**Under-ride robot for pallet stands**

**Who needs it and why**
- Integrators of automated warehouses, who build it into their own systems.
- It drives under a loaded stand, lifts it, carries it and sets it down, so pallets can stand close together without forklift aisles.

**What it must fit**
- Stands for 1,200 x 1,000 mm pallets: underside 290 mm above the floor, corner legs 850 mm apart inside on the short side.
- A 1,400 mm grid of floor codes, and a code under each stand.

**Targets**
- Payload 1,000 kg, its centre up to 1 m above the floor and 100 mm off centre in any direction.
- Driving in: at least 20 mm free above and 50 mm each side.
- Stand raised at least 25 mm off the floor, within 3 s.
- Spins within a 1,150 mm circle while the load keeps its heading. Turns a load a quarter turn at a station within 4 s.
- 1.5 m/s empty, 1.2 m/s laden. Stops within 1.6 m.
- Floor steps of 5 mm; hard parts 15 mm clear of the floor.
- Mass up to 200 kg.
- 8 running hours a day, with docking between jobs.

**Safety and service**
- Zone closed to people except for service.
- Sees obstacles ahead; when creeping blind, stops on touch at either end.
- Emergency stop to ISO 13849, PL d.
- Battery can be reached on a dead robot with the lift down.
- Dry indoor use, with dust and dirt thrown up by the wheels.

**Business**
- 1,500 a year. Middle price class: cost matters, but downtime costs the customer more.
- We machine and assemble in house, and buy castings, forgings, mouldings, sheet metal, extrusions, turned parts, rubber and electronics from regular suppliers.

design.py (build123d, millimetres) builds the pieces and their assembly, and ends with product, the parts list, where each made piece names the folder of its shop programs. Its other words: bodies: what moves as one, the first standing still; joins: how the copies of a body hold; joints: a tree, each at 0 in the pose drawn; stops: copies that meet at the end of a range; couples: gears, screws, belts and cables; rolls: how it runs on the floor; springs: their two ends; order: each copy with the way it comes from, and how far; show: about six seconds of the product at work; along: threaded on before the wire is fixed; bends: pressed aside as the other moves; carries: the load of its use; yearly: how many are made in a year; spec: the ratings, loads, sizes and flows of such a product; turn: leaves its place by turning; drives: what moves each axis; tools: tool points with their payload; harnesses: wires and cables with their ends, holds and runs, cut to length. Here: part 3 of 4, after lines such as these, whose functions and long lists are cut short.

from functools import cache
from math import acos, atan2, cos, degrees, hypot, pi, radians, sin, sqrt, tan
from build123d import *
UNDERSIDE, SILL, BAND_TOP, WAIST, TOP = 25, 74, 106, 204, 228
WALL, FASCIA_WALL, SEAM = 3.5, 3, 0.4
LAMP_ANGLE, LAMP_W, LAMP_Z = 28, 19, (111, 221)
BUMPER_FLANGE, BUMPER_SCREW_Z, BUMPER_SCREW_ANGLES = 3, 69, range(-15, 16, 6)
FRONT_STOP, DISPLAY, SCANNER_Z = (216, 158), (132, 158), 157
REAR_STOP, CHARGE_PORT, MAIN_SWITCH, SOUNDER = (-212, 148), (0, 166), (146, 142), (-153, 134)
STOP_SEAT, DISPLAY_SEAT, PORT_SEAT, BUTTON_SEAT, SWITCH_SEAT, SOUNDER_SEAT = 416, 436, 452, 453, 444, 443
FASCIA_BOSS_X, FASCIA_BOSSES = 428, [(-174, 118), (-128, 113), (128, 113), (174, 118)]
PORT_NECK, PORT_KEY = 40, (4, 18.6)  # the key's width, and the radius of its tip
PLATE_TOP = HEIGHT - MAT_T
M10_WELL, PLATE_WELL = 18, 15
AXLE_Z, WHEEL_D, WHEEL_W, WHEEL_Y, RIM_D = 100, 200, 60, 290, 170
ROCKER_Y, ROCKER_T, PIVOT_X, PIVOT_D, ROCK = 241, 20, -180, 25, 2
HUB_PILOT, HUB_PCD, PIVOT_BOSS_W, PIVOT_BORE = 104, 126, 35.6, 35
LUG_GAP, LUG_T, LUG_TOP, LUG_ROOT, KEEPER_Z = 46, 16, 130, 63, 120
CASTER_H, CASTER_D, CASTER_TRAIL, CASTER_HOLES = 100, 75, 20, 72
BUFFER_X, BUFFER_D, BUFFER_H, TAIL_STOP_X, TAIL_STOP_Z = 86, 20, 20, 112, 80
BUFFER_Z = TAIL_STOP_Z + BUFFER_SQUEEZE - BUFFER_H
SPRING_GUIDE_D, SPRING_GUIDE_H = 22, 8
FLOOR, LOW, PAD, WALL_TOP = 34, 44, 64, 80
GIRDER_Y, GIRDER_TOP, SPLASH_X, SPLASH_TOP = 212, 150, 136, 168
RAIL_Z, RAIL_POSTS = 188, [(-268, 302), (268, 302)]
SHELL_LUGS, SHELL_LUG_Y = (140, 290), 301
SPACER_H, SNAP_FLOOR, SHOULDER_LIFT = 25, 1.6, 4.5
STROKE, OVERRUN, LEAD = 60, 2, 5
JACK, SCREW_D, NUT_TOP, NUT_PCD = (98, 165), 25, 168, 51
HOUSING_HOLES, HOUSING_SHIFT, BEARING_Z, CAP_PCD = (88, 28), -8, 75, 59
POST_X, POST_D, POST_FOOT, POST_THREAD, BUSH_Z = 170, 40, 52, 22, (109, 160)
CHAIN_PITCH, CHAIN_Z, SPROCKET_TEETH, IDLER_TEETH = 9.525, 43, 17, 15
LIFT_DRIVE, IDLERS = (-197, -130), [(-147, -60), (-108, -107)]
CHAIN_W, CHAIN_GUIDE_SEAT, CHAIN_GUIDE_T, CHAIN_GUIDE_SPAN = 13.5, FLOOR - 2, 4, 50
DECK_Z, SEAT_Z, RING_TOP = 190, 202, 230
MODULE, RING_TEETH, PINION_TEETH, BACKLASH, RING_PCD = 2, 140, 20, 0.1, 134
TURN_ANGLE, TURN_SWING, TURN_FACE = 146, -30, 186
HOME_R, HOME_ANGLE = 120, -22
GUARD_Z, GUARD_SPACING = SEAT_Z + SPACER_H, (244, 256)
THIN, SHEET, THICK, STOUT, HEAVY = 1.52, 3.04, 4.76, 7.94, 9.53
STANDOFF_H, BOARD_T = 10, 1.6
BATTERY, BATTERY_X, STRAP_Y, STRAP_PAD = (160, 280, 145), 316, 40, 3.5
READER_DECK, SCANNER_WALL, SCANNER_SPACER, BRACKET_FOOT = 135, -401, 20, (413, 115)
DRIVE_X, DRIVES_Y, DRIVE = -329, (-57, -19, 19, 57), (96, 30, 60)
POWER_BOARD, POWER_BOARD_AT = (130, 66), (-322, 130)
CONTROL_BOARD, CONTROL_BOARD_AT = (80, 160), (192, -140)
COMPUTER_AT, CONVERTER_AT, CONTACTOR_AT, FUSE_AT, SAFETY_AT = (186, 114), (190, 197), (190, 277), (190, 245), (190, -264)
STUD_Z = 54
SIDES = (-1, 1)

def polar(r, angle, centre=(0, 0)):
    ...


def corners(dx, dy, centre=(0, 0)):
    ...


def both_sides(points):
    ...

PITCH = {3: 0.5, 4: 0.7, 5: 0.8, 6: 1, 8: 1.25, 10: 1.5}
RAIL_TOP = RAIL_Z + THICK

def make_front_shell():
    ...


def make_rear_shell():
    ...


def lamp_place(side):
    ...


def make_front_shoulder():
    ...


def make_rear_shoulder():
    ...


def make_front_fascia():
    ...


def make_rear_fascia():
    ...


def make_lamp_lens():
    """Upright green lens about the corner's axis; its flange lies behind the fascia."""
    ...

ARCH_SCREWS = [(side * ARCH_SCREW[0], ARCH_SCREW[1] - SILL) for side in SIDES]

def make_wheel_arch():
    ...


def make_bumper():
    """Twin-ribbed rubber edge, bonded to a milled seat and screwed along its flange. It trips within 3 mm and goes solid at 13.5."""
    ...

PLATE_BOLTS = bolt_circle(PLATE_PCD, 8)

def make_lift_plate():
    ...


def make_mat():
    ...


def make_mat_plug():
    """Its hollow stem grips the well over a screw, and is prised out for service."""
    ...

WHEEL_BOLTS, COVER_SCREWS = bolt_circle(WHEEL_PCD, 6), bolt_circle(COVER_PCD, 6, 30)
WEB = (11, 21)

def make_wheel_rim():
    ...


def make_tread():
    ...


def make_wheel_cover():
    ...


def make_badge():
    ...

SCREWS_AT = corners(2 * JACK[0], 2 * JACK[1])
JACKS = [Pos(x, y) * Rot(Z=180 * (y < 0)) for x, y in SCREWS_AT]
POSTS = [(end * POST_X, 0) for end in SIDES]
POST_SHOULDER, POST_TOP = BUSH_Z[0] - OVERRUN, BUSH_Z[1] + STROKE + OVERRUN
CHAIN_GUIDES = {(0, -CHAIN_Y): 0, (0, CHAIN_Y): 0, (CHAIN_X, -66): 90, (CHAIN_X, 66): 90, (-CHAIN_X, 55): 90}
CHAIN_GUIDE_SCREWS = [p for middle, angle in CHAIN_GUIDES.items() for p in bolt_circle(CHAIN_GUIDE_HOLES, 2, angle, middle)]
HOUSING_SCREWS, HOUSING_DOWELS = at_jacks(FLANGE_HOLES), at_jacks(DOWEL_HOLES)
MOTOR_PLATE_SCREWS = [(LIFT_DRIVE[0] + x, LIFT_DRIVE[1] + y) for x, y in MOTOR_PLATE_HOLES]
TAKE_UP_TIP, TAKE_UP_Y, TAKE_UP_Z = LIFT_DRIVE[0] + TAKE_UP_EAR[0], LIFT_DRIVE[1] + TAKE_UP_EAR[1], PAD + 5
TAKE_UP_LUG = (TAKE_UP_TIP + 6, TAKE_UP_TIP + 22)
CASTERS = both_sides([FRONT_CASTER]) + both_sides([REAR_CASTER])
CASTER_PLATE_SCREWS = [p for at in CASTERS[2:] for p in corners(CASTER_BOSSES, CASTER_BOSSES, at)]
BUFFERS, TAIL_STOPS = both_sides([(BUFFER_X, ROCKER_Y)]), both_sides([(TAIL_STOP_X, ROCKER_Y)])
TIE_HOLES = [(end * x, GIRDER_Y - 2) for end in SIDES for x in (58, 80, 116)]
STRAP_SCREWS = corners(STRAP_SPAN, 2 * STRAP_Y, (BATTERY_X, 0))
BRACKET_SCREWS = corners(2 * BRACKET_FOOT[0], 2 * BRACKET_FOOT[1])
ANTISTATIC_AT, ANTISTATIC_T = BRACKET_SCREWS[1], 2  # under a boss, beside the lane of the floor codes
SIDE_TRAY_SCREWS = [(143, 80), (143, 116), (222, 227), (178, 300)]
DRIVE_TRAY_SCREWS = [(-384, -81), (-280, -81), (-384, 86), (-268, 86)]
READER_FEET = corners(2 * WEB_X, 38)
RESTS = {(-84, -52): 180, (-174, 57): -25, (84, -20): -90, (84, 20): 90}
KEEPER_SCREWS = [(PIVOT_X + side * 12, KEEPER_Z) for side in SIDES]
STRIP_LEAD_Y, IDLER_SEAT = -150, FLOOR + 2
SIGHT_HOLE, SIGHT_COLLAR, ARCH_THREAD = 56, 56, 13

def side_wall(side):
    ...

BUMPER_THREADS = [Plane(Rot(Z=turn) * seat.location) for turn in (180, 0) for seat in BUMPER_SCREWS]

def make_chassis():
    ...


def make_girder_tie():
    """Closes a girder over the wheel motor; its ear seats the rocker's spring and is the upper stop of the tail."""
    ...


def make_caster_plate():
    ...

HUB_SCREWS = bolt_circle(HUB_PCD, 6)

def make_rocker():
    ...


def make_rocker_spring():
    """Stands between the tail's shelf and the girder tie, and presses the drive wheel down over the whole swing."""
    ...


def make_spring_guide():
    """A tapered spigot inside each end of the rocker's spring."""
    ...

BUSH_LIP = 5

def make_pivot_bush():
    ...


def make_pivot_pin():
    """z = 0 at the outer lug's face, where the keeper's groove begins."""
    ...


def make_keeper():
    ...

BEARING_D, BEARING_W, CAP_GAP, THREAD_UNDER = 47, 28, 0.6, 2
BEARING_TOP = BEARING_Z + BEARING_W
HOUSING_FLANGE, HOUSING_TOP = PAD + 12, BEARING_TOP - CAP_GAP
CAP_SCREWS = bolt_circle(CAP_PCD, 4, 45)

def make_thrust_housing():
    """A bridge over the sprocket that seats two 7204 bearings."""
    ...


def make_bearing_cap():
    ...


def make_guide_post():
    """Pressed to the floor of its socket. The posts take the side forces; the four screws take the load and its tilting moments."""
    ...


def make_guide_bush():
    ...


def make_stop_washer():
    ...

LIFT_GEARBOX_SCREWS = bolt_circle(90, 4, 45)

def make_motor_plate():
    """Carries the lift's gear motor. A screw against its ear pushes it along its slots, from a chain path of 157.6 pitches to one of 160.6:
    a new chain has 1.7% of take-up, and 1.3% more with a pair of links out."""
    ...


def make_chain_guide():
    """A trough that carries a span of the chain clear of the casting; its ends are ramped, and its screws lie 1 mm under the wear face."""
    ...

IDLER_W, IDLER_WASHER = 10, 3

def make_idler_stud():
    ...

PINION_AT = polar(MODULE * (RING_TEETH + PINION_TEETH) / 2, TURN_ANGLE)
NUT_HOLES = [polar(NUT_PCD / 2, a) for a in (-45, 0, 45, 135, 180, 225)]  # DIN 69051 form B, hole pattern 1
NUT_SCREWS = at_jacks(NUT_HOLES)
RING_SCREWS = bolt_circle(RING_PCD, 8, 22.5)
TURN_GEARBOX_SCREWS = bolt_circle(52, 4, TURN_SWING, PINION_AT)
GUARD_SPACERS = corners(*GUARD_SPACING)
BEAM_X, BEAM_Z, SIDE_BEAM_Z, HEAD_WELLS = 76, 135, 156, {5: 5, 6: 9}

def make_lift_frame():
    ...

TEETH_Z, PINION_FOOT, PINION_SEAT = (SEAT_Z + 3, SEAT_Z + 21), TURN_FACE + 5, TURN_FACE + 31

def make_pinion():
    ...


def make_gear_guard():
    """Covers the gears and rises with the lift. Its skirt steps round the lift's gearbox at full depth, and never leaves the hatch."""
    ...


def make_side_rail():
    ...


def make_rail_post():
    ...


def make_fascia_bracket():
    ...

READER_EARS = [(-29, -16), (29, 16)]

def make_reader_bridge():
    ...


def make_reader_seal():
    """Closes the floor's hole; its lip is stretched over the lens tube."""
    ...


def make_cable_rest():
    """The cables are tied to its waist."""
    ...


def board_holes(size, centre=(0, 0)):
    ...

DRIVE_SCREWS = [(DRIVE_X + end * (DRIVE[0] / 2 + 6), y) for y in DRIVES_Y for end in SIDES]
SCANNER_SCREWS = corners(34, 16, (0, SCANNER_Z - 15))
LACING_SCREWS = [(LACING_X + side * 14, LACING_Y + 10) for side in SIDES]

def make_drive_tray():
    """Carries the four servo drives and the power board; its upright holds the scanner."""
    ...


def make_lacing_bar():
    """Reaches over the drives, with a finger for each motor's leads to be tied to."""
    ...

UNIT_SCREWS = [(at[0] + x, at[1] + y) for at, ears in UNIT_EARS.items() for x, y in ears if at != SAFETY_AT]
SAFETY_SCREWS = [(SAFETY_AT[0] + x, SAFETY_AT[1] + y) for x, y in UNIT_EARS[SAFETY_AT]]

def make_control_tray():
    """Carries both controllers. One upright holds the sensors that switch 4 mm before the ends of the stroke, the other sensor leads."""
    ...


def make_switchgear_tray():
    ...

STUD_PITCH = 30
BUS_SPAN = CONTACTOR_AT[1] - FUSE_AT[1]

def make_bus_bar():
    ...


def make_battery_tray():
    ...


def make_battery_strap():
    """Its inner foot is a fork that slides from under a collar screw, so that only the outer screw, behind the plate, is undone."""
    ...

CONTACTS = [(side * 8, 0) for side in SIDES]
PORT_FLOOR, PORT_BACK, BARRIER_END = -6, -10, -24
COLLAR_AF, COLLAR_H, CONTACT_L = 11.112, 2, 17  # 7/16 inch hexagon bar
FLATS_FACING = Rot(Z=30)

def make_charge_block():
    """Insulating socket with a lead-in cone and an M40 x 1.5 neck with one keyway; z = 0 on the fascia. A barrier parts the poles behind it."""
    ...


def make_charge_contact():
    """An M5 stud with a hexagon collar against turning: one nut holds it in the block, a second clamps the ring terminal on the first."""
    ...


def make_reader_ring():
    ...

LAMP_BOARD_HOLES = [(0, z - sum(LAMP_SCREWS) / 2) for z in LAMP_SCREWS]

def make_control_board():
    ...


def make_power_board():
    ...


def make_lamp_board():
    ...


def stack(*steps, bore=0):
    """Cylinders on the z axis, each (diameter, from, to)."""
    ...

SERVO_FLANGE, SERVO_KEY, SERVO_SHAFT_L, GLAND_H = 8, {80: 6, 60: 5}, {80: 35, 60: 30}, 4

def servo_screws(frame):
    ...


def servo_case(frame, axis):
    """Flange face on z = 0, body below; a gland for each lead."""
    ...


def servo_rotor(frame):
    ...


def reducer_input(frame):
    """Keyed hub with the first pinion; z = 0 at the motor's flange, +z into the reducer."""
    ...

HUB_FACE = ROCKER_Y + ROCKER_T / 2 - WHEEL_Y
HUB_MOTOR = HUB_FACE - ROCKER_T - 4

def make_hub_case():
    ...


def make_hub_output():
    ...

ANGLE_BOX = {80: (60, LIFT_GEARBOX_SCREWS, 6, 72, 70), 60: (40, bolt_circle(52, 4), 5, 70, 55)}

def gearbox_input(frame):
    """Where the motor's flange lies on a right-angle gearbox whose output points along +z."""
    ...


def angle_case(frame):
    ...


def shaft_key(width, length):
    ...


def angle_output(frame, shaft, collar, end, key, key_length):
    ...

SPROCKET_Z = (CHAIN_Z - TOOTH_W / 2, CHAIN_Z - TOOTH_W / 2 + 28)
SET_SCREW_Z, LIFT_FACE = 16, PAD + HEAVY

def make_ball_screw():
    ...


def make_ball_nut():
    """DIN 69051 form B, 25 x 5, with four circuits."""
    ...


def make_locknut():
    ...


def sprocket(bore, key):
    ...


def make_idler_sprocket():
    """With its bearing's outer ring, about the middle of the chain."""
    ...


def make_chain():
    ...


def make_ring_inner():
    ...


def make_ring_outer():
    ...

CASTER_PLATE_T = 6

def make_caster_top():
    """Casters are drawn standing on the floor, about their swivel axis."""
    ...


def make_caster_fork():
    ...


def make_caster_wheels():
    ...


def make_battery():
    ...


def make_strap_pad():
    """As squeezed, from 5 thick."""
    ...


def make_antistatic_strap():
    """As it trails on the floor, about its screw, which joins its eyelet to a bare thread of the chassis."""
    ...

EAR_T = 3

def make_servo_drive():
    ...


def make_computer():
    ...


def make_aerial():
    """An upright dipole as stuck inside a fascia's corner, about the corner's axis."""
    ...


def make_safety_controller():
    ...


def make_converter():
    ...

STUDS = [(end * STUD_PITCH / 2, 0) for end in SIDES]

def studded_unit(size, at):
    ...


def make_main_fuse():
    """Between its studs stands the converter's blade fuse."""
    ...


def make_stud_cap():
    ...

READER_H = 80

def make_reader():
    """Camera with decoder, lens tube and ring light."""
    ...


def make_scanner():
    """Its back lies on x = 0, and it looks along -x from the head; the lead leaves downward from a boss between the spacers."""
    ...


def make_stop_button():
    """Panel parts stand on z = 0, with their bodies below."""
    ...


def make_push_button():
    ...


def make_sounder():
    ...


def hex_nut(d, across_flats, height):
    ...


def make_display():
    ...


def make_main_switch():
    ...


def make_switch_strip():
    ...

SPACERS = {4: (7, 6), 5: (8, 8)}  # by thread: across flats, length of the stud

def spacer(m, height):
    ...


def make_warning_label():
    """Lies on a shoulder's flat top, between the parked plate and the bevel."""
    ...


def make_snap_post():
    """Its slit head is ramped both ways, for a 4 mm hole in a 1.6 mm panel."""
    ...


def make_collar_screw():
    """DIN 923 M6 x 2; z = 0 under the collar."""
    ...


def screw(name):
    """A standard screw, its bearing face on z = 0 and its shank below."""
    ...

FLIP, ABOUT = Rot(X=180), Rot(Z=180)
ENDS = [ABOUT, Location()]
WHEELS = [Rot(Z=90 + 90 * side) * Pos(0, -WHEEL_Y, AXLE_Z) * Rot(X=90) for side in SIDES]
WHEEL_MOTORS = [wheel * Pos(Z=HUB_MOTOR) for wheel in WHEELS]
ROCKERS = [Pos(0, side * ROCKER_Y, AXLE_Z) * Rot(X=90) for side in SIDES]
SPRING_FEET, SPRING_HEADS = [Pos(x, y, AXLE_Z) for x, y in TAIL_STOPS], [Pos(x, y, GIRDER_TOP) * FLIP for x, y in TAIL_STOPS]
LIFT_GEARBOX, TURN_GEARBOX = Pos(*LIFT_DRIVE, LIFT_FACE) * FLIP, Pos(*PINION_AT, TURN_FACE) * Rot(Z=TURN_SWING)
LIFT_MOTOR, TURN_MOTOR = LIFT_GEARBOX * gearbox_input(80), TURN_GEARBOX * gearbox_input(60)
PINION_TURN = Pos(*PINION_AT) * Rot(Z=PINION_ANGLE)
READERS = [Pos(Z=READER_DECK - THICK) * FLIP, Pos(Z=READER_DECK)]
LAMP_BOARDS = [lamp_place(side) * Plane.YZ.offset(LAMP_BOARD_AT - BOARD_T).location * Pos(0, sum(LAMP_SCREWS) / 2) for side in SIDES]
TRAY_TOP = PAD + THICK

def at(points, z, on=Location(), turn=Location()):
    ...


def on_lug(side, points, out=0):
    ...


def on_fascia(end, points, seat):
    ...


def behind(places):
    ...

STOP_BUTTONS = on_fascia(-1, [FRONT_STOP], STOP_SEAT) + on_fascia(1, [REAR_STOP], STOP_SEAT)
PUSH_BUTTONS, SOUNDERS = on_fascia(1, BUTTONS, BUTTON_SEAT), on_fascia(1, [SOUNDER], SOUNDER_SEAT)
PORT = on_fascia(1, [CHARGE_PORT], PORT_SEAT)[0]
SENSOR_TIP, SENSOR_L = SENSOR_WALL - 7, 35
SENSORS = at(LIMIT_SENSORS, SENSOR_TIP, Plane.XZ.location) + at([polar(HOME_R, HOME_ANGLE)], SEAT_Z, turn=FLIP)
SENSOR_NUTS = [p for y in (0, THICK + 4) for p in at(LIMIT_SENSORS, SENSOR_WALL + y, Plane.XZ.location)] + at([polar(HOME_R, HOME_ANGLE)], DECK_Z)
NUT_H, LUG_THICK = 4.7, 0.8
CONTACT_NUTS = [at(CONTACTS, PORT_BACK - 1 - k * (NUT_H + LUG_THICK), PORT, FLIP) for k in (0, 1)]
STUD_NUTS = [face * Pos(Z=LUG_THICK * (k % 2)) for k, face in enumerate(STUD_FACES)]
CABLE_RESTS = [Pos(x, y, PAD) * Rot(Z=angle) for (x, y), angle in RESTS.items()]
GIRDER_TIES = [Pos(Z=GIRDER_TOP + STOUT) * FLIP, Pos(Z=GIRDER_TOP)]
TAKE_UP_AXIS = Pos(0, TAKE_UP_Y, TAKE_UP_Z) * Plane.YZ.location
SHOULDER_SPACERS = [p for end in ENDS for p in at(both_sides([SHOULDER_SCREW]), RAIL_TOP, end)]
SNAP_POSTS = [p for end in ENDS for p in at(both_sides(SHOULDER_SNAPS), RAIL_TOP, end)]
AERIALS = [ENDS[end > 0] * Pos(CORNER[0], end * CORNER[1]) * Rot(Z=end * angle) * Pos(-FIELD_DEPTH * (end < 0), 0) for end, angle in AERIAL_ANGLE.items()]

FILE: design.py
# Screws by what they hold: size and places. Those in metal, and the bearing nuts, go in with medium thread locker;
# those that pass through a plastic cover have a dry nylon patch in its place.
FASTENERS = {
    "posts": ("ISO10642 M10x45", at(POSTS, UNDERSIDE, turn=FLIP)),

    "stop washers": ("ISO10642 M10x25", at(POSTS, POST_TOP + STOUT)),
    "idlers": ("ISO4762 M8x25", at(IDLERS, CHAIN_Z + IDLER_W / 2 + IDLER_WASHER)),
    "caster plates": ("ISO4762 M8x25", at(CASTER_PLATE_SCREWS, CASTER_H + HEAVY)),
    "housings": ("ISO4762 M8x25", at(HOUSING_SCREWS, HOUSING_FLANGE)),
    "girder ties": ("ISO4762 M8x20", at(both_sides(TIE_HOLES), GIRDER_TOP + STOUT)),
    "take-up": ("ISO4017 M6x45", [TAKE_UP_AXIS * Pos(Z=TAKE_UP_TIP + 45)]),
    "chain guides": ("ISO10642 M4x10", at(CHAIN_GUIDE_SCREWS, CHAIN_GUIDE_SEAT + CHAIN_GUIDE_T - 1)),
    "cable rests": ("ISO7380 M5x8", at(RESTS, PAD + THIN)),
    "motor plate": ("ISO4762 M8x25", at(MOTOR_PLATE_SCREWS, LIFT_FACE + 1.6)),
    "lift gearbox": ("ISO10642 M6x20", at(LIFT_GEARBOX_SCREWS, HEAVY, LIFT_GEARBOX)),
    "lift motor": ("ISO4762 M6x20", at(servo_screws(80), -SERVO_FLANGE, LIFT_MOTOR, FLIP)),
    "drive sprocket": ("ISO4026 M5x10", [Pos(*LIFT_DRIVE, SPROCKET_Z[0] + SET_SCREW_Z) * Rot(X=90) * Pos(Z=20)]),
    "turn gearbox": ("ISO4762 M5x20", at(TURN_GEARBOX_SCREWS, SEAT_Z - HEAD_WELLS[5])),
    "turn motor": ("ISO4762 M5x20", at(servo_screws(60), -SERVO_FLANGE, TURN_MOTOR, FLIP)),
    "pinion": ("ISO7380 M5x12", at([PINION_AT], PINION_SEAT + 2)),
    "ring": ("ISO4762 M8x30", at(RING_SCREWS, RING_TOP - 12)),
    "ball nuts": ("ISO4762 M6x35", at(NUT_SCREWS, SEAT_Z - HEAD_WELLS[6])),
    "guard": ("ISO7380 M5x8", at(GUARD_SPACERS, GUARD_Z + THIN)),
    "plate": ("ISO4762 M10x25", at(PLATE_BOLTS, PLATE_TOP - PLATE_WELL)),
    "reader bridge": ("ISO4762 M5x12", at(READER_FEET, READER_DECK)),
    "floor reader": ("ISO4762 M4x8", at(READER_EARS, EAR_T, READERS[0])),
    "load reader": ("ISO4762 M4x8", at(READER_EARS, EAR_T, READERS[1])),
    "drive tray": ("ISO4762 M5x12", at(DRIVE_TRAY_SCREWS, LOW + THICK)),
    "side trays": ("ISO4762 M5x12", at(both_sides(SIDE_TRAY_SCREWS), TRAY_TOP)),
    "drives": ("ISO4762 M4x8", at(DRIVE_SCREWS, LOW + THICK + EAR_T)),
    "lacing bar": ("ISO4762 M4x6", at(LACING_SCREWS, LOW + THICK + THIN)),
    "scanner": ("ISO4762 M4x12", at(SCANNER_SCREWS, SCANNER_WALL + THICK, Plane.YZ.location)),
    "units": ("ISO4762 M4x8", at(UNIT_SCREWS, TRAY_TOP + EAR_T)),
    "safety controller": ("ISO4762 M4x8", at(SAFETY_SCREWS, TRAY_TOP + EAR_T)),
    "power board": ("ISO4762 M3x6", at(board_holes(POWER_BOARD, POWER_BOARD_AT), LOW + STANDOFF_H + BOARD_T)),
    "control board": ("ISO4762 M3x6", at(board_holes(CONTROL_BOARD, CONTROL_BOARD_AT), PAD + STANDOFF_H + BOARD_T)),
    "straps": ("ISO7380 M6x12", at(STRAP_SCREWS[2:], PAD + 2 * THIN)),
    "fascia brackets": ("ISO4762 M5x12", at(BRACKET_SCREWS, PAD + SHEET)),
    "antistatic strap": ("ISO7380 M5x12", at([ANTISTATIC_AT], UNDERSIDE - ANTISTATIC_T, turn=FLIP)),
    "rail studs": ("ISO4026 M6x20", at(both_sides(RAIL_POSTS), PAD + 10)),
    "rails": ("ISO7380 M6x16", at(both_sides(RAIL_POSTS), RAIL_TOP)),
    "shells": ("ISO7380 M4x8", [p for end in ENDS for p in at(both_sides([(x, SHELL_LUG_Y) for x in SHELL_LUGS]), RAIL_TOP + 3, end)]),
    "shoulders": ("ISO7380 M4x8", [place * Pos(Z=SPACER_H + 3) for place in SHOULDER_SPACERS]),
    **{f"bumper {k}": ("ISO7380 M3x10", [seat.offset(BUMPER_FLANGE).location]) for k, seat in enumerate(BUMPER_THREADS)},
    **{f"caster {k + 1}": ("ISO4762 M8x16", at(corners(CASTER_HOLES, CASTER_HOLES, c), CASTER_H - CASTER_PLATE_T, turn=FLIP)) for k,
       c in enumerate(CASTERS)},
}
for n, hand in enumerate(SIDES):
    FASTENERS |= {
        f"hub {n + 1}": ("ISO4762 M8x30", at(HUB_SCREWS, HUB_FACE - ROCKER_T, WHEELS[n], FLIP)),
        f"wheel motor {n + 1}": ("ISO4762 M6x20", at(servo_screws(80), -SERVO_FLANGE, WHEEL_MOTORS[n], FLIP)),
        f"wheel {n + 1}": ("ISO4762 M8x20", at(WHEEL_BOLTS, WEB[1], WHEELS[n])),
        f"wheel cover {n + 1}": ("ISO10642 M4x12", at(COVER_SCREWS, WHEEL_W / 2 + 3.5, WHEELS[n])),
        f"keeper {n + 1}": ("ISO7380 M6x16", on_lug(hand, KEEPER_SCREWS, THICK)),
        f"spring foot {n + 1}": ("ISO7380 M6x16", [SPRING_FEET[n] * Pos(Z=SPRING_GUIDE_H)]),
        f"spring head {n + 1}": ("ISO7380 M6x16", [SPRING_HEADS[n] * Pos(Z=SPRING_GUIDE_H)]),
        f"arch {n + 1}": ("ISO7380 M4x12", at(ARCH_SCREWS, 0, side_wall(hand).location)),
        f"fascia {n + 1}": ("TAPPING 4.2x13", at(FASCIA_BOSSES, FASCIA_BOSS_X - SHEET, ENDS[n] * Plane.YZ.location, FLIP)),
        f"lamp {n + 1}": ("TAPPING 2.9x9.5", at(LAMP_BOARD_HOLES, 0, LAMP_BOARDS[n], FLIP)),
    }
for n, jack in enumerate(SCREWS_AT, 1):
    FASTENERS |= {
        f"bearing cap {n}": ("ISO10642 M5x12", at(CAP_SCREWS, BEARING_TOP + THICK, Pos(*jack))),
        f"screw sprocket {n}": ("ISO4026 M5x10", [Pos(*jack, SPROCKET_Z[0] + SET_SCREW_Z) * Rot(X=90) * Pos(Z=17.5)]),
    }
SCREW_KINDS = {"ISO4762": "Cap screw", "ISO7380": "Button screw", "ISO10642": "Countersunk screw", "ISO4026": "Set screw",
               "ISO4017": "Hexagon screw", "TAPPING": "Tapping screw"}


def screw_name(size):
    return f"{SCREW_KINDS[size.split()[0]]} {size.split()[1]}"


def screws(size):
    return [place * screw(size) for name, places in FASTENERS.values() if name == size for place in places]


def copies(piece, places):
    return [place * piece for place in places]


if __name__ == "__main__":
    assembly = Compound(children=[
        make_chassis(),  # Chassis-1
        ABOUT * make_front_shell(),  # Front shell-1
        make_rear_shell(),  # Rear shell-1
        ABOUT * make_front_shoulder(),  # Front shoulder-1
        make_rear_shoulder(),  # Rear shoulder-1
        ABOUT * make_front_fascia(),  # Front fascia-1
        make_rear_fascia(),  # Rear fascia-1
        *copies(make_fascia_bracket(), ENDS),  # Fascia bracket
        *copies(make_wheel_arch(), ENDS),  # Wheel arch
        *copies(make_bumper(), ENDS),  # Bumper
        *copies(make_switch_strip(), ENDS),  # Switch strip
        *copies(make_lamp_lens(), [lamp_place(side) for side in SIDES]),  # Lamp lens
        *copies(make_lamp_board(), LAMP_BOARDS),  # Lamp board
        *copies(make_side_rail(), [end * Pos(Z=RAIL_Z) for end in ENDS]),  # Side rail
        *copies(make_rail_post(), at(both_sides(RAIL_POSTS), PAD)),  # Rail post
        *copies(spacer(4, SPACER_H), SHOULDER_SPACERS),  # Shoulder spacer
        *copies(make_snap_post(), SNAP_POSTS),  # Snap post
        *copies(make_aerial(), AERIALS),  # Aerial
        *copies(make_warning_label(), [end * Pos(415, 0, TOP) for end in ENDS]),  # Warning label
        Pos(*ANTISTATIC_AT) * make_antistatic_strap(),  # Antistatic strap-1

        *copies(make_rocker(), ROCKERS),  # Rocker
        *copies(make_pivot_bush(), [r * Pos(PIVOT_X, 0) * way * Pos(Z=PIVOT_BOSS_W / 2 + BUSH_LIP) for r in ROCKERS for way in (Location(), FLIP)]),  # Pivot bush
        *copies(make_pivot_pin(), [p for side in SIDES for p in on_lug(side, [(PIVOT_X, AXLE_Z)])]),  # Pivot pin
        *copies(make_keeper(), [p for side in SIDES for p in on_lug(side, [(PIVOT_X, KEEPER_Z)])]),  # Keeper
        *copies(stack((BUFFER_D, 0, BUFFER_H), (6, -10, 0)), at(BUFFERS, BUFFER_Z)),  # Buffer
        *copies(make_rocker_spring(), SPRING_FEET),  # Rocker spring
        *copies(make_spring_guide(), SPRING_FEET + SPRING_HEADS),  # Spring guide
        *copies(make_girder_tie(), GIRDER_TIES),  # Girder tie
        *copies(make_hub_case(), WHEELS),  # Hub reducer case
        *copies(make_hub_output(), WHEELS),  # Hub reducer output
        *copies(reducer_input(80), WHEEL_MOTORS),  # Hub reducer input
        *copies(servo_case(80, "wheel"), WHEEL_MOTORS),  # Wheel motor
        *copies(servo_rotor(80), WHEEL_MOTORS),  # Wheel rotor
        *copies(make_wheel_rim(), WHEELS),  # Wheel rim
        *copies(make_tread(), WHEELS),  # Tread
        *copies(make_wheel_cover(), [wheel * Pos(Z=WHEEL_W / 2) for wheel in WHEELS]),  # Wheel cover
        *copies(make_badge(), [wheel * Pos(Z=WHEEL_W / 2 + 2.5) for wheel in WHEELS]),  # Badge
        *copies(make_caster_plate(), at(CASTERS[2:], CASTER_H)),  # Caster plate
        *copies(make_caster_top(), at(CASTERS, 0)),  # Caster top
        *copies(make_caster_fork(), at(CASTERS, 0)),  # Caster fork
        *copies(make_caster_wheels(), at(CASTERS, CASTER_D / 2, Pos(CASTER_TRAIL, 0), Rot(X=90))),  # Caster wheels

        *copies(make_thrust_housing(), JACKS),  # Thrust housing
        *copies(stack((6, 0, 20)), at(HOUSING_DOWELS, PAD - 9)),  # Dowel
        *copies(make_bearing_cap(), at(SCREWS_AT, BEARING_TOP)),  # Bearing cap
        *copies(stack((BEARING_D, 0, BEARING_W), bore=33.1), at(SCREWS_AT, BEARING_Z)),  # Thrust bearing outer
        *copies(stack((33, 0, BEARING_W), bore=20), at(SCREWS_AT, BEARING_Z)),  # Thrust bearing inner
        *copies(make_ball_screw(), at(SCREWS_AT, 0)),  # Ball screw
        *copies(make_ball_nut(), at(SCREWS_AT, NUT_TOP)),  # Ball nut
        *copies(make_locknut(), at(SCREWS_AT, BEARING_Z)),  # Locknut
        *copies(sprocket(15, 5), at(SCREWS_AT, SPROCKET_Z[0])),  # Screw sprocket
        Pos(*LIFT_DRIVE, SPROCKET_Z[0]) * sprocket(20, 6),  # Drive sprocket-1
        *copies(shaft_key(5, 22), at(SCREWS_AT, SPROCKET_Z[0] + 4, Pos(7.5, 0))),  # Key 5
        Pos(*LIFT_DRIVE) * Pos(10, 0, SPROCKET_Z[0] + 4) * shaft_key(6, 22),  # Key 6-1
        make_chain(),  # Chain-1
        *copies(make_chain_guide(), [Pos(x, y, CHAIN_GUIDE_SEAT) * Rot(Z=angle) for (x, y), angle in CHAIN_GUIDES.items()]),  # Chain guide
        *copies(make_idler_stud(), at(IDLERS, IDLER_SEAT)),  # Idler stud
        *copies(make_idler_sprocket(), at(IDLERS, CHAIN_Z)),  # Idler sprocket
        *copies(stack((18.5, -IDLER_W / 2, IDLER_W / 2), bore=12), at(IDLERS, CHAIN_Z)),  # Idler bearing inner
        *copies(stack((17, 0, IDLER_WASHER), bore=8.4), at(IDLERS, CHAIN_Z + IDLER_W / 2)),  # Idler washer
        TAKE_UP_AXIS * Pos(Z=TAKE_UP_LUG[1]) * hex_nut(6, 10, 5.2),  # Nut M6-1
        Pos(*LIFT_DRIVE, PAD) * make_motor_plate(),  # Motor plate-1
        *copies(stack((16, 0, 1.6), bore=8.4), at(MOTOR_PLATE_SCREWS, LIFT_FACE)),  # Washer M8
        LIFT_GEARBOX * angle_case(80),  # Lift gearbox case-1
        LIFT_GEARBOX * angle_output(80, 20, LIFT_FACE - SPROCKET_Z[1], LIFT_FACE - SPROCKET_Z[0], 6, 22),  # Lift gearbox output-1
        LIFT_MOTOR * reducer_input(80),  # Lift gearbox input-1
        LIFT_MOTOR * servo_case(80, "lift"),  # Lift motor-1
        LIFT_MOTOR * servo_rotor(80),  # Lift rotor-1
        *copies(make_guide_post(), at(POSTS, 0)),  # Guide post
        *copies(make_guide_bush(), at(POSTS, BUSH_Z[1])),  # Guide bush
        *copies(make_stop_washer(), at(POSTS, POST_TOP)),  # Stop washer
        make_lift_frame(),  # Lift frame-1

        make_ring_inner(),  # Slewing ring inner-1
        make_ring_outer(),  # Slewing ring outer-1
        TURN_GEARBOX * angle_case(60),  # Turn gearbox case-1
        PINION_TURN * Pos(Z=TURN_FACE) * angle_output(60, 14, 5, 30, 5, 22),  # Turn gearbox output-1
        TURN_MOTOR * reducer_input(60),  # Turn gearbox input-1
        TURN_MOTOR * servo_case(60, "turn"),  # Turn motor-1
        TURN_MOTOR * servo_rotor(60),  # Turn rotor-1
        PINION_TURN * make_pinion(),  # Pinion-1
        PINION_TURN * Pos(7, 0, TURN_FACE + 7) * shaft_key(5, 22),  # Pinion key-1
        Pos(*PINION_AT, PINION_SEAT) * stack((20, 0, 2), bore=5.3),  # Pinion washer-1
        *copies(spacer(5, SPACER_H), at(GUARD_SPACERS, SEAT_Z)),  # Guard spacer
        Pos(Z=GUARD_Z) * make_gear_guard(),  # Gear guard-1
        make_lift_plate(),  # Lift plate-1
        Pos(Z=PLATE_TOP) * make_mat(),  # Mat-1
        *copies(make_mat_plug(), at(PLATE_BOLTS, PLATE_TOP)),  # Mat plug

        Pos(BATTERY_X, 0, PAD) * make_battery_tray(),  # Battery tray-1
        Pos(BATTERY_X, 0, PAD + THIN) * make_battery(),  # Battery-1
        *copies(make_battery_strap(), at(both_sides([(BATTERY_X, STRAP_Y)]), PAD + THIN)),  # Battery strap
        *copies(make_collar_screw(), at(STRAP_SCREWS[:2], PAD + THIN)),  # Collar screw
        *copies(make_strap_pad(), at(both_sides([(BATTERY_X, STRAP_Y)]), PAD + THIN + BATTERY[2])),  # Strap pad
        Pos(Z=PAD) * make_switchgear_tray(),  # Switchgear tray-1
        Pos(*COMPUTER_AT, TRAY_TOP) * make_computer(),  # Navigation computer-1
        Pos(*CONVERTER_AT, TRAY_TOP) * make_converter(),  # Converter-1
        Pos(*CONTACTOR_AT, TRAY_TOP) * studded_unit((50, 36), CONTACTOR_AT),  # Contactor-1
        Pos(*FUSE_AT, TRAY_TOP) * make_main_fuse(),  # Main fuse-1
        Pos(FUSE_AT[0] - STUD_PITCH / 2, FUSE_AT[1] + BUS_SPAN / 2, TRAY_TOP + STUD_Z) * Rot(Z=90) * make_bus_bar(),  # Bus bar-1
        *copies(hex_nut(5, 8, NUT_H), STUD_NUTS + CONTACT_NUTS[0] + CONTACT_NUTS[1]),  # Nut M5
        *copies(stack((10, 0, 1), bore=5.3), at(CONTACTS, PORT_BACK, PORT, FLIP)),  # Washer M5
        *copies(make_stud_cap(), STUD_NUTS + CONTACT_NUTS[1]),  # Stud cap
        make_control_tray(),  # Control tray-1
        Pos(*SAFETY_AT, TRAY_TOP) * make_safety_controller(),  # Safety controller-1
        Pos(*CONTROL_BOARD_AT, PAD + STANDOFF_H) * make_control_board(),  # Control board-1
        make_drive_tray(),  # Drive tray-1
        make_lacing_bar(),  # Lacing bar-1
        Pos(*POWER_BOARD_AT, LOW + STANDOFF_H) * make_power_board(),  # Power board-1
        *copies(stack((4.2, 0, STANDOFF_H), bore=3), at(board_holes(POWER_BOARD, POWER_BOARD_AT), LOW) + at(board_holes(CONTROL_BOARD, CONTROL_BOARD_AT), PAD)),  # Standoff
        *copies(make_servo_drive(), at([(DRIVE_X, y) for y in DRIVES_Y], LOW + THICK)),  # Servo drive
        *copies(make_cable_rest(), CABLE_RESTS),  # Cable rest
        Pos(Z=READER_DECK - THICK) * make_reader_bridge(),  # Reader bridge-1
        Pos(Z=SIGHT_COLLAR) * make_reader_seal(),  # Reader seal-1
        *copies(make_reader(), READERS),  # Code reader
        Pos(Z=READER_DECK + READER_H) * make_reader_ring(),  # Reader ring-1
        Pos(SCANNER_WALL - SCANNER_SPACER, 0, SCANNER_Z) * make_scanner(),  # Scanner-1
        *copies(spacer(4, SCANNER_SPACER), at(SCANNER_SCREWS, SCANNER_WALL - SCANNER_SPACER, Plane.YZ.location)),  # Scanner spacer
        *copies(stack((12, 0, SENSOR_L)), SENSORS),  # Proximity sensor
        *copies(hex_nut(12, 17, -4), SENSOR_NUTS),  # Sensor nut
        *copies(make_stop_button(), STOP_BUTTONS),  # Stop button
        *copies(hex_nut(22, 27, -5), behind(STOP_BUTTONS)),  # Stop button nut
        *copies(make_push_button(), PUSH_BUTTONS),  # Push button
        *copies(make_sounder(), SOUNDERS),  # Sounder
        *copies(hex_nut(16, 19, -3), behind(PUSH_BUTTONS + SOUNDERS)),  # Button nut
        *copies(make_main_switch(), on_fascia(1, [MAIN_SWITCH], SWITCH_SEAT)),  # Main switch
        *copies(make_display(), on_fascia(-1, [DISPLAY], DISPLAY_SEAT)),  # Display
        PORT * make_charge_block(),  # Charge block-1
        *copies(make_charge_contact(), at(CONTACTS, PORT_FLOOR, PORT, FLATS_FACING)),  # Charge contact
        *copies(hex_nut(PORT_NECK, 46, -5), behind([PORT])),  # Charge block nut

        *screws("ISO4762 M3x6"),  # Cap screw M3x6
        *screws("ISO4762 M4x6"),  # Cap screw M4x6
        *screws("ISO4762 M4x8"),  # Cap screw M4x8
        *screws("ISO4762 M4x12"),  # Cap screw M4x12
        *screws("ISO4762 M5x12"),  # Cap screw M5x12
        *screws("ISO4762 M5x20"),  # Cap screw M5x20
        *screws("ISO4762 M6x20"),  # Cap screw M6x20
        *screws("ISO4762 M6x35"),  # Cap screw M6x35
        *screws("ISO4762 M8x16"),  # Cap screw M8x16
        *screws("ISO4762 M8x20"),  # Cap screw M8x20
        *screws("ISO4762 M8x25"),  # Cap screw M8x25
        *screws("ISO4762 M8x30"),  # Cap screw M8x30
        *screws("ISO4762 M10x25"),  # Cap screw M10x25
        *screws("ISO7380 M3x10"),  # Button screw M3x10
        *screws("ISO7380 M4x8"),  # Button screw M4x8
        *screws("ISO7380 M4x12"),  # Button screw M4x12
        *screws("ISO7380 M5x8"),  # Button screw M5x8
        *screws("ISO7380 M5x12"),  # Button screw M5x12
        *screws("ISO7380 M6x12"),  # Button screw M6x12
        *screws("ISO7380 M6x16"),  # Button screw M6x16
        *screws("ISO10642 M4x10"),  # Countersunk screw M4x10
        *screws("ISO10642 M4x12"),  # Countersunk screw M4x12
        *screws("ISO10642 M5x12"),  # Countersunk screw M5x12
        *screws("ISO10642 M6x20"),  # Countersunk screw M6x20
        *screws("ISO10642 M10x25"),  # Countersunk screw M10x25
        *screws("ISO10642 M10x45"),  # Countersunk screw M10x45
        *screws("ISO4017 M6x45"),  # Hexagon screw M6x45
        *screws("ISO4026 M5x10"),  # Set screw M5x10
        *screws("ISO4026 M6x20"),  # Set screw M6x20
        *screws("TAPPING 2.9x9.5"),  # Tapping screw 2.9x9.5
        *screws("TAPPING 4.2x13"),  # Tapping screw 4.2x13
    ])


# ---------------------------------------------------------------- product

UP, DOWN, FORE, AFT, LEFT, RIGHT = [0, 0, 1], [0, 0, -1], [-1, 0, 0], [1, 0, 0], [0, -1, 0], [0, 1, 0]
HANDS = [(1, -1, "left"), (2, 1, "right")]


def each(piece, *numbers):
    return [f"{piece}-{n}" for n in numbers]


def every(piece, count):
    return each(piece, *range(1, count + 1))


def one(n, *pieces):
    return [f"{piece}-{n}" for piece in pieces]


def held(*groups):
    """The names of the screws in these groups."""
    count, names = {}, []
    for group, (size, places) in FASTENERS.items():
        first = count.get(size, 0)
        count[size] = first + len(places)
        if group in groups:
            names += each(screw_name(size), *range(first + 1, count[size] + 1))
    return names


def put(names, way=UP, travel=220):
    return {"put": [names] if isinstance(names, str) else names, "from": way, "travel": travel}


def drive_in(group, travel=None):
    """The step that fits a group of screws along their axis."""
    size, places = FASTENERS[group]
    return put(held(group), [round(v, 4) for v in Plane(places[0]).z_dir], travel or float(size.split("x")[1]) + 12)


def group(name, first, *steps):
    return {"group": name, "steps": [{"put": [first] if isinstance(first, str) else first}, *steps]}


def threads(d, points, start, end, male=False, pitch=None, on=Location()):
    return [{"male": male, "d": d, "pitch": pitch or PITCH[d], "from": list((on * Pos(x, y, start)).position),
             "to": list((on * Pos(x, y, end)).position)}
            for x, y in points]


def made(material, finish, *names):
    return {name: {"folder": name.lower().replace(" ", "_"), "material": material, "finish": finish} for name in names}


def bought(what, grams, finish="steel", material="steel", threaded=None):
    return {"bought": what, "grams": grams, "finish": finish, "material": material, **({"threads": threaded} if threaded else {})}


def bought_spacer(m, height):
    return bought(f"hexagon spacer M{m} x {height}, male and female", round(0.014 * m * m * height), "zinc steel",
                  threaded=threads(m, AXIS, 0, -SPACERS[m][1], True) + threads(m, AXIS, height, height - 2.5 * m))


AXIS = [(0, 0)]
ORANGE, BLACK, MATT, GLOSS = "#f26f16 plastic", "#1b1b1d paint", "#29292c plastic", "#111113 plastic"
HUB = "planetary wheel hub reducer 21:1, 115 Nm, 8000 N radial, IP65"
WHEEL_SERVO = "servo motor 48 V 750 W 3000 rpm 2.4 Nm, frame 80, with encoder, sin/cos safety encoder (PL d) and 24 V brake, rear leads"
LIFT_SERVO = "servo motor 48 V 750 W 3000 rpm 2.4 Nm, frame 80, with multi-turn encoder and 24 V brake, side leads"
TURN_SERVO = "servo motor 48 V 400 W 3000 rpm 1.27 Nm, frame 60, with multi-turn encoder and 24 V brake"
LIFT_BOX = "right-angle planetary gearbox 10:1, size 80, 40 Nm"
TURN_BOX = "right-angle planetary gearbox 50:1, size 60, 42 Nm, 60 Nm peak, 3200 N radial"
BALL_SCREW = "ball screw 25 x 5, hardened, with collar, machined end and a greased flange nut SFU2505-4 with wipers, ordered tapped M6"
IDLER = "idler sprocket 06B-1, 15 hardened teeth, on a sealed ball bearing 6201"
SLEWING_RING = "sealed four-point slewing bearing, bore 110, with 140 hardened teeth of module 2 and an index hole"
THRUST_PAIR = "matched pair of sealed angular contact ball bearings 7204 B, 20 x 47 x 28"
CASTER = "twin-wheel swivel castor 75 mm, polyurethane, 400 kg"

PIECES = {
    **made("aluminium A356", BLACK, "Chassis", "Lift frame", "Lift plate"),  # heat treated to T6 at the foundry
    **made("ductile iron", "#3a3d42 paint", "Rocker", "Thrust housing"),
    **made("ductile iron", "blackened steel", "Wheel rim"),
    **made("ABS", ORANGE, "Front shell", "Rear shell"),
    **made("ABS", MATT, "Front shoulder", "Rear shoulder", "Wheel arch"),
    **made("PC-ABS", GLOSS, "Front fascia", "Rear fascia", "Wheel cover"),
    **made("PC", "#17c45a plastic", "Lamp lens"),
    **made("acrylic", ORANGE, "Badge", "Reader ring"),

    **made("rubber CR", "black rubber", "Bumper"),  # 60 Shore A
    **made("TPU", "black rubber", "Tread"),  # polyurethane, 95 Shore A
    **made("rubber NBR", "#343436 rubber", "Mat", "Mat plug", "Reader seal"),
    **made("alloy steel 42CrMo4", "steel", "Guide post", "Pinion"),
    **made("alloy steel 42CrMo4", "blackened steel", "Pivot pin"),
    **made("free-cutting steel 11SMnPb30", "blackened steel", "Idler stud"),
    **made("aluminium 6061-T6", "aluminium", "Rail post"),
    **made("structural steel S355", "zinc steel", "Caster plate", "Bearing cap", "Stop washer", "Motor plate", "Girder tie"),
    **made("mild steel S235", "zinc steel", "Keeper", "Side rail", "Fascia bracket", "Reader bridge", "Drive tray", "Control tray",
           "Switchgear tray"),
    **made("steel DC01", "zinc steel", "Cable rest", "Lacing bar", "Battery tray", "Battery strap"),
    **made("steel DC01", BLACK, "Gear guard"),
    **made("copper", "tin", "Bus bar"),
    **made("brass C360", "silver", "Charge contact"),
    **made("PBT-GF30", MATT, "Charge block"),
    **made("acetal (POM)", "white plastic", "Chain guide"),
    **made("FR4", "green", "Control board", "Power board", "Lamp board"),
    **made("spring steel", "blackened steel", "Rocker spring"),
    **made("free-cutting steel 11SMnPb30", "blackened steel", "Spring guide"),
    "Hub reducer case": bought(HUB, 4400, "blackened steel",
                               threaded=threads(8, HUB_SCREWS, HUB_FACE, HUB_FACE + 14) + threads(6, servo_screws(80), HUB_MOTOR, HUB_MOTOR + 14)),
    "Hub reducer output": bought(HUB, 1700, threaded=threads(8, WHEEL_BOLTS, WEB[0], WEB[0] - 14)),
    "Hub reducer input": bought(HUB, 400),
    "Wheel motor": bought(WHEEL_SERVO, 2600, BLACK, "aluminium"),
    "Wheel rotor": bought(WHEEL_SERVO, 800),
    "Lift motor": bought(LIFT_SERVO, 2600, BLACK, "aluminium"),
    "Lift rotor": bought(LIFT_SERVO, 800),
    "Turn motor": bought(TURN_SERVO, 1400, BLACK, "aluminium"),
    "Turn rotor": bought(TURN_SERVO, 350),
    "Lift gearbox case": bought(LIFT_BOX, 3300, "aluminium",
                                threaded=threads(6, LIFT_GEARBOX_SCREWS, 0, -14) + threads(6, servo_screws(80), 0, 14, on=gearbox_input(80))),
    "Lift gearbox output": bought(LIFT_BOX, 800),
    "Lift gearbox input": bought(LIFT_BOX, 350),
    "Turn gearbox case": bought(TURN_BOX, 1500, "aluminium",
                                threaded=threads(5, ANGLE_BOX[60][1], 0, -14) + threads(5, servo_screws(60), 0, 14, on=gearbox_input(60))),
    "Turn gearbox output": bought(TURN_BOX, 380, threaded=threads(5, AXIS, 30, 18)),
    "Turn gearbox input": bought(TURN_BOX, 150),
    "Ball screw": bought(BALL_SCREW, 560, threaded=threads(20, AXIS, SPROCKET_Z[1], BEARING_Z + THREAD_UNDER, True, 1)),
    "Ball nut": bought(BALL_SCREW, 390, threaded=threads(6, NUT_HOLES, 0, -10)),
    "Guide bush": bought("self-lubricating flanged bush JFB 40 x 50 x 50, graphite-plugged bronze", 340, "bronze", "bronze"),
    "Pivot bush": bought("self-lubricating flanged bush JFB 25 x 35 x 20, graphite-plugged bronze", 100, "bronze", "bronze"),
    "Locknut": bought("bearing nut KM4, M20 x 1", 20, threaded=threads(20, AXIS, 0, -6, pitch=1)),
    "Thrust bearing outer": bought(THRUST_PAIR, 130),
    "Thrust bearing inner": bought(THRUST_PAIR, 90),
    "Idler sprocket": bought(IDLER, 75),
    "Idler bearing inner": bought(IDLER, 12),
    "Screw sprocket": bought("sprocket 06B-1, 17 hardened teeth, bore 15 with keyway", 270,
                             threaded=threads(5, [(0, SET_SCREW_Z)], 7.5, 20, on=Plane.XZ.location)),
    "Drive sprocket": bought("sprocket 06B-1, 17 hardened teeth, bore 20 with keyway", 240,
                             threaded=threads(5, [(0, SET_SCREW_Z)], 10, 20, on=Plane.XZ.location)),
    "Chain": bought("maintenance-free roller chain ISO 606 06B-1, 158 links with connecting link, 8.9 kN breaking load", 610, "blackened steel"),
    "Key 5": bought("parallel key DIN 6885 A 5x5x22", 4),
    "Pinion key": bought("parallel key DIN 6885 A 5x5x22", 4),
    "Key 6": bought("parallel key DIN 6885 A 6x6x22", 6),
    "Slewing ring inner": bought(SLEWING_RING, 1900, "blackened steel"),
    "Slewing ring outer": bought(SLEWING_RING, 6900, "blackened steel", threaded=threads(10, PLATE_BOLTS, RING_TOP, RING_TOP - 18)),
    "Caster top": bought(CASTER, 480, "zinc steel"),
    "Caster fork": bought(CASTER, 650, "zinc steel"),
    "Caster wheels": bought(CASTER, 950, "dark grey plastic", "polyurethane on steel"),
    "Buffer": bought("rubber buffer 20 x 20 with M6 stud", 14, "black rubber", "rubber", threads(6, AXIS, 0, -10, True)),
    "Battery": bought("lithium iron phosphate battery 48 V 30 Ah in a steel case, with BMS protection, thermistors, and switched outlet and charge port",
                      15000, "#2d4f86 paint"),
    "Strap pad": bought("self-adhesive EPDM foam strip 25 x 5, 150 long", 3, "black rubber", "foam"),
    "Warning label": bought("self-adhesive polycarbonate warning label 72 x 36, crushing of hands", 1, "#e8c21a plastic", "PC"),
    "Antistatic strap": bought("antistatic drag strap 20 x 2 of conductive rubber, with eyelet, under 1 megohm", 4, "black rubber", "rubber"),
    "Main fuse": bought("fuse block 58 V with a slow fuse 60 A between its studs and a blade fuse 7.5 A to its tab", 90, "black plastic", "PA6",
                        threads(5, STUDS, STUD_Z, STUD_Z + 11, True)),
    "Contactor": bought("DC contactor 48 V 100 A with precharge and mirror contact, coil 24 V", 300, "black plastic", "PA6",
                        threads(5, STUDS, STUD_Z, STUD_Z + 11, True)),
    "Stud cap": bought("push-on insulating cap for an M5 terminal nut", 1, "red rubber", "rubber"),
    "Converter": bought("DC-DC converter 48 V to 24 V 150 W, current limited", 240, "aluminium", "aluminium"),
    "Safety controller": bought("two-channel safety controller 24 V 3 W, PL d, with CAN, test pulses, inputs for 8k2 edges and a scanner, safe speed and "
                                "direction monitoring of two sin/cos encoders, monitored reset and delayed outputs", 180, "#e8c21a plastic", "PA6"),
    "Navigation computer": bought("fanless navigation computer 24 V 12 W with inertial unit, Wi-Fi and two SMA sockets", 380, "dark grey paint",
                                  "aluminium"),
    "Aerial": bought("self-adhesive Wi-Fi dipole aerial 2.4 and 5 GHz, 50 x 14, with RG174 lead and SMA plug", 4, "black plastic", "TPE"),
    "Servo drive": bought("servo drive 48 V, 20 A, 50 A peak, with 24 V logic and brake supply, CAN, quick stop, safe torque off, "
                          "and a brake output with a wired release input", 320, "dark grey paint", "aluminium"),
    "Code reader": bought("USB code reading camera 5 V 4 W with ring light", 190, BLACK, "aluminium"),
    "Scanner": bought("obstacle laser scanner 50 x 50 x 70, 24 V 3 W, with CAN, switched stop fields and two outputs that drop on a fault", 190,
                      GLOSS, "PC", threads(4, [(y, z - SCANNER_Z) for y, z in SCANNER_SCREWS], 0, -9, on=Plane.YZ.location)),
    "Display": bought("snap-in panel display 3.2 inch 24 V 1 W", 70, "#8fb8e8 plastic", "PC"),
    "Proximity sensor": bought("inductive sensor M12 x 1, 24 V PNP, flush, 6 mm on steel and aluminium", 25, "nickel", "brass",
                               threads(12, AXIS, 0, SENSOR_L, True, 1)),
    "Sensor nut": bought("sensor nut M12 x 1", 4, "nickel", "brass", threads(12, AXIS, 0, -4, pitch=1)),
    "Stop button": bought("emergency stop button 22 mm, two break contacts 24 V 3 A", 35, "#d0231b plastic", "PA6",
                          threads(22, AXIS, 0, -32, True, 1)),
    "Stop button nut": bought("panel nut M22 x 1", 3, "black plastic", "PA6", threads(22, AXIS, 0, -5, pitch=1)),
    "Push button": bought("push button 16 mm 24 V 2 A", 15, "stainless steel", "stainless steel", threads(16, AXIS, 0, -22, True, 1)),
    "Sounder": bought("panel sounder 16 mm 24 V 0.5 W", 8, "dark grey plastic", "PA6", threads(16, AXIS, 0, -16, True, 1)),
    "Button nut": bought("panel nut M16 x 1", 3, "nickel", "brass", threads(16, AXIS, 0, -3, pitch=1)),
    "Charge block nut": bought("locknut M40 x 1.5", 5, "black plastic", "PA6", threads(PORT_NECK, AXIS, 0, -5, pitch=1.5)),
    "Main switch": bought("snap-in rocker switch 19 x 13, 6 A", 5, "light grey plastic", "PA6"),
    "Switch strip": bought("ribbon safety switch 16 x 4, 2 N, 24 V, with 8k2 end resistor and lead", 70, "black rubber", "rubber"),
    "Guard spacer": bought_spacer(5, SPACER_H),
    "Shoulder spacer": bought_spacer(4, SPACER_H),
    "Scanner spacer": bought_spacer(4, SCANNER_SPACER),
    "Snap post": bought("nylon snap-top spacer 25 high with M4 stud, releasable", 1, "black plastic", "PA6", threads(4, AXIS, 0, -SPACERS[4][1], True)),
    "Collar screw": bought("slotted pan head screw with shoulder DIN 923 M6 x 2", 6, "zinc steel", threaded=threads(6, AXIS, 0, -9, True)),
    "Idler washer": bought("hardened washer 8.4 x 17 x 3", 4),
    "Pinion washer": bought("shaft end washer 5.3 x 20 x 2", 5),
    "Washer M5": {"bought": "ISO7089 M5"},
    "Washer M8": {"bought": "ISO7089 M8"},
    "Nut M5": {"bought": "ISO4032 M5"},
    "Nut M6": {"bought": "ISO4032 M6"},
    "Dowel": {"bought": "ISO2338 6x20"},
    "Standoff": {"bought": "STANDOFF M3x10"},
    **{screw_name(size): {"bought": size, "finish": "blackened steel"} for size, _ in FASTENERS.values()},
}

PIECES["Lift frame"]["threads"] = threads(12, [polar(HOME_R, HOME_ANGLE)], SEAT_Z, DECK_Z, pitch=1)
PIECES["Charge block"]["threads"] = threads(PORT_NECK, AXIS, PORT_BACK, -FASCIA_WALL, True, 1.5)
PIECES["Charge contact"]["threads"] = threads(5, AXIS, -CONTACT_L, -COLLAR_H - 2, True)

BODIES = {
    "chassis": ["Chassis-1"],
    "lift frame": [*one(1, "Lift frame", "Slewing ring inner", "Turn gearbox case", "Turn motor", "Gear guard"), "Proximity sensor-3", "Sensor nut-5",
                   *every("Guide bush", 2), *every("Ball nut", 4), *every("Guard spacer", 4),
                   *held("turn gearbox", "turn motor", "ring", "ball nuts", "guard")],
    "plate": [*one(1, "Lift plate", "Slewing ring outer", "Mat"), *every("Mat plug", 8), *held("plate")],
    "pinion": [*one(1, "Pinion", "Turn gearbox output", "Pinion washer", "Pinion key"), *held("pinion")],
    "turn rotor": one(1, "Turn rotor", "Turn gearbox input"),
    "drive sprocket": [*one(1, "Drive sprocket", "Lift gearbox output", "Key 6"), *held("drive sprocket")],
    "lift rotor": one(1, "Lift rotor", "Lift gearbox input"),
}


def hinge(name, on, point, axis, moves=None, **more):
    return {"name": name, "type": "hinge", "on": on, "moves": moves or name, "at": list(point), "axis": axis, **more}


def geared(follows, drive, ratio, follower, driver):
    return {"follows": follows, "drive": drive, "ratio": ratio, "between": [follower, driver], "unit": True}


def chained(follows, sprocket, **more):
    return {"follows": follows, "drive": "screw 1", "between": [sprocket, "Screw sprocket-1"], "belt": "Chain-1", **more}


JOINTS = [
    {"name": "lift", "type": "slide", "on": "chassis", "moves": "lift frame", "at": [*POSTS[0], BUSH_Z[1]], "axis": UP,
     "range": [-OVERRUN, STROKE + OVERRUN]},
    hinge("turn", "lift frame", (0, 0, SEAT_Z + 14), UP, "plate"),
    hinge("pinion", "lift frame", TURN_GEARBOX.position, UP),
    hinge("turn rotor", "lift frame", TURN_MOTOR.position, [*polar(1, TURN_SWING), 0]),
    hinge("drive sprocket", "chassis", LIFT_GEARBOX.position, UP),
    hinge("lift rotor", "chassis", LIFT_MOTOR.position, AFT),
]
STOPS = [{"joint": "lift", "at": -OVERRUN, "between": ["Lift frame-1", "Chassis-1"]},
         {"joint": "lift", "at": STROKE + OVERRUN, "between": ["Guide bush-1", "Stop washer-1"]}]
COUPLES = [
    geared("screw 1", "lift", -360 / LEAD, "Ball screw-1", "Ball nut-1"),
    *[chained(f"screw {n}", f"Screw sprocket-{n}") for n in (2, 3, 4)],
    chained("drive sprocket", "Drive sprocket-1"),
    *[chained(f"idler {n}", f"Idler sprocket-{n}", crossed=True) for n in (1, 2)],
    geared("lift rotor", "drive sprocket", 10, "Lift gearbox input-1", "Lift gearbox output-1"),
    {"follows": "pinion", "drive": "turn", "ratio": -RING_TEETH / PINION_TEETH, "between": ["Pinion-1", "Slewing ring outer-1"]},
    geared("turn rotor", "pinion", 50, "Turn gearbox input-1", "Turn gearbox output-1"),
]
JOINS = [
    ["Mat-1", "Lift plate-1", "glue"], ["Reader ring-1", "Code reader-2", "glue"], ["Reader seal-1", "Chassis-1", "glue"],
    ["Display-1", "Front fascia-1", "snap"], ["Main switch-1", "Rear fascia-1", "snap"],
    *[[plug, "Lift plate-1", "press"] for plug in every("Mat plug", 8)],
    *[[bush, "Lift frame-1", "press"] for bush in every("Guide bush", 2)],
    *[[pin, "Chassis-1", "press"] for pin in every("Dowel", 8) + every("Guide post", 2)],
    *[[f"Stud cap-{n}", f"Nut M5-{nut}", "press"] for n, nut in enumerate((1, 2, 3, 4, 7, 8), 1)],
    *[[f"Snap post-{k + 1}", "Front shoulder-1" if k < 4 else "Rear shoulder-1", "snap"] for k in range(8)],
    ["Aerial-1", "Front fascia-1", "glue"], ["Aerial-2", "Rear fascia-1", "glue"],
    ["Warning label-1", "Front shoulder-1", "glue"], ["Warning label-2", "Rear shoulder-1", "glue"],
    *[[f"Standoff-{k + 1}", "Drive tray-1" if k < 6 else "Control tray-1", "press"] for k in range(12)],  # self-clinching
]
for n, hand, word in HANDS:
    rocker, wheel, rotor = f"{word} rocker", f"{word} wheel", f"{word} rotor"
    BODIES |= {
        rocker: [*one(n, "Rocker", "Hub reducer case", "Wheel motor", "Caster top", "Spring guide"), *each("Pivot bush", 2 * n - 1, 2 * n),
                 *held(f"hub {n}", f"wheel motor {n}", f"caster {n}", f"spring foot {n}")],
        wheel: [*one(n, "Wheel rim", "Hub reducer output", "Tread", "Wheel cover", "Badge"), *held(f"wheel {n}", f"wheel cover {n}")],
        rotor: one(n, "Wheel rotor", "Hub reducer input"),
    }
    JOINTS += [
        hinge(rocker, "chassis", (PIVOT_X, hand * ROCKER_Y, AXLE_Z), [0, 1, 0], range=[-ROCK, ROCK], holds_by="load"),  # the floor sets it
        hinge(wheel, rocker, WHEELS[n - 1].position, [0, 1, 0]),
        hinge(rotor, rocker, WHEEL_MOTORS[n - 1].position, [0, 1, 0]),
    ]
    STOPS += [{"joint": rocker, "at": ROCK, "between": [f"Rocker-{n}", "Chassis-1"]},
              {"joint": rocker, "at": -ROCK, "between": [f"Rocker-{n}", f"Girder tie-{n}"]}]
    COUPLES += [geared(rotor, wheel, 21, *one(n, "Hub reducer input", "Hub reducer output"))]
    JOINS += [
        [*one(n, "Tread", "Wheel rim"), "overmould"], [*one(n, "Badge", "Wheel cover"), "glue"],
        [f"Pivot bush-{2 * n - 1}", f"Rocker-{n}", "press"], [f"Pivot bush-{2 * n}", f"Rocker-{n}", "press"],
        [*one(n, "Strap pad", "Battery strap"), "glue"],
        [f"Lamp lens-{n}", "Rear fascia-1", "glue"], [f"Bumper-{n}", "Chassis-1", "glue"], [f"Switch strip-{n}", "Chassis-1", "glue"],
    ]
for n, jack in enumerate(SCREWS_AT, 1):
    BODIES[f"screw {n}"] = [*one(n, "Ball screw", "Thrust bearing inner", "Locknut", "Screw sprocket", "Key 5"), *held(f"screw sprocket {n}")]
    JOINTS += [hinge(f"screw {n}", "chassis", (*jack, BEARING_Z + 14), UP)]
for n, idler in enumerate(IDLERS, 1):
    BODIES[f"idler {n}"] = [f"Idler sprocket-{n}"]
    JOINTS += [hinge(f"idler {n}", "chassis", (*idler, CHAIN_Z), UP)]
for n, (carrier, (x, y)) in enumerate(zip(("left rocker", "right rocker", "chassis", "chassis"), CASTERS), 1):
    BODIES |= {f"swivel {n}": [f"Caster fork-{n}"], f"caster {n}": [f"Caster wheels-{n}"]}
    JOINTS += [hinge(f"swivel {n}", carrier, (x, y, CASTER_H - 10), UP),
               hinge(f"caster {n}", f"swivel {n}", (x + CASTER_TRAIL, y, CASTER_D / 2), [0, 1, 0])]


def caster_parts(n):
    return one(n, "Caster top", "Caster fork", "Caster wheels")


def rear_caster_steps(n):
    return [group(f"rear caster {n}", f"Caster plate-{n}", put(caster_parts(n + 2), DOWN, 30), drive_in(f"caster {n + 2}")), put(f"@rear caster {n}")]


def jack_steps(n):
    return [group(f"jack {n}", f"Thrust housing-{n}", put(one(n, "Thrust bearing outer", "Thrust bearing inner"), UP, 40),
                  put(f"Bearing cap-{n}", UP, 20), drive_in(f"bearing cap {n}"), put(one(n, "Ball screw", "Ball nut"), UP, 80),
                  put(f"Locknut-{n}", DOWN, 40), put(f"Key 5-{n}", AFT, 10), put(f"Screw sprocket-{n}", DOWN, 40), drive_in(f"screw sprocket {n}")),
            put(f"@jack {n}")]


def drive_steps(n, hand):
    out, back = [0, hand, 0], [0, -hand, 0]
    return [group(f"rocker {n}", f"Rocker-{n}", put(f"Pivot bush-{2 * n - 1}", [0, -1, 0], 30), put(f"Pivot bush-{2 * n}", [0, 1, 0], 30),
                  put(one(n, "Hub reducer case", "Hub reducer output", "Hub reducer input"), out, 50), drive_in(f"hub {n}"),
                  put(one(n, "Wheel motor", "Wheel rotor"), back, 50), drive_in(f"wheel motor {n}"),
                  put(caster_parts(n), DOWN, 30), drive_in(f"caster {n}"), put(f"Spring guide-{n}", UP, 50), drive_in(f"spring foot {n}")),
            put(f"@rocker {n}"), put(f"Pivot pin-{n}", out, 110), put(f"Keeper-{n}", UP, 30), drive_in(f"keeper {n}"),
            group(f"wheel {n}", f"Wheel rim-{n}", {"put": [f"Tread-{n}"], "in_place": "poured"}),
            put(f"@wheel {n}", out, 90), drive_in(f"wheel {n}"),
            put(f"Wheel cover-{n}", out, 20), drive_in(f"wheel cover {n}"), put(f"Badge-{n}", out, 10)]


def spring_steps(n):
    """With the wheel hanging, the tie is pressed down on the spring until its screws take; they draw it home."""
    return [put(f"Rocker spring-{n}"),
            group(f"girder tie {n}", f"Girder tie-{n}", put(f"Spring guide-{n + 2}", DOWN, 20), drive_in(f"spring head {n}")), put(f"@girder tie {n}")]


def lamp_steps(n, hand):
    inward = [-cos(radians(LAMP_ANGLE)), -hand * sin(radians(LAMP_ANGLE)), 0]
    return [group(f"lamp {n}", f"Lamp lens-{n}", put(f"Lamp board-{n}", inward, 20), drive_in(f"lamp {n}")), put(f"@lamp {n}", FORE, 30)]


ORDER = [
    {"put": ["Chassis-1"]},
    put(every("Guide post", 2)), drive_in("posts"), put("Antistatic strap-1", DOWN, 30), drive_in("antistatic strap"),
    put(every("Dowel", 8)), put(every("Buffer", 2)), put("Reader seal-1"), put(every("Chain guide", len(CHAIN_GUIDES))), drive_in("chain guides"),
    put(every("Idler stud", 2)), *[put(one(n, "Idler sprocket", "Idler bearing inner")) for n in (1, 2)], put(every("Idler washer", 2)),
    drive_in("idlers"),
    *rear_caster_steps(1), *rear_caster_steps(2), drive_in("caster plates"),
    group("lift drive", one(1, "Lift gearbox case", "Lift gearbox output", "Lift gearbox input"), put(one(1, "Lift motor", "Lift rotor"), FORE, 50),
          drive_in("lift motor"), put("Motor plate-1", DOWN, 50), drive_in("lift gearbox"), put("Key 6-1", AFT, 10),
          put("Drive sprocket-1", DOWN, 40), drive_in("drive sprocket")),
    group("drive tray", "Drive tray-1", put(every("Standoff", 6), DOWN, 20),
          put(every("Servo drive", 4)), drive_in("drives"), put("Lacing bar-1"), drive_in("lacing bar"), put("Power board-1"),
          drive_in("power board")),
    put("@drive tray"), drive_in("drive tray"),
    put("@lift drive"),
    *[step for n in range(1, 5) for step in jack_steps(n)],
    # The nuts are set level on a gauge; then the chain is drawn in under the housings and closed by its link, as a new one is in service.
    {"put": ["Chain-1"], "in_place": "threaded"},
    put("Nut M6-1", AFT, 10), drive_in("take-up"), put(every("Washer M8", 4), UP, 15), drive_in("motor plate", 24), drive_in("housings"),
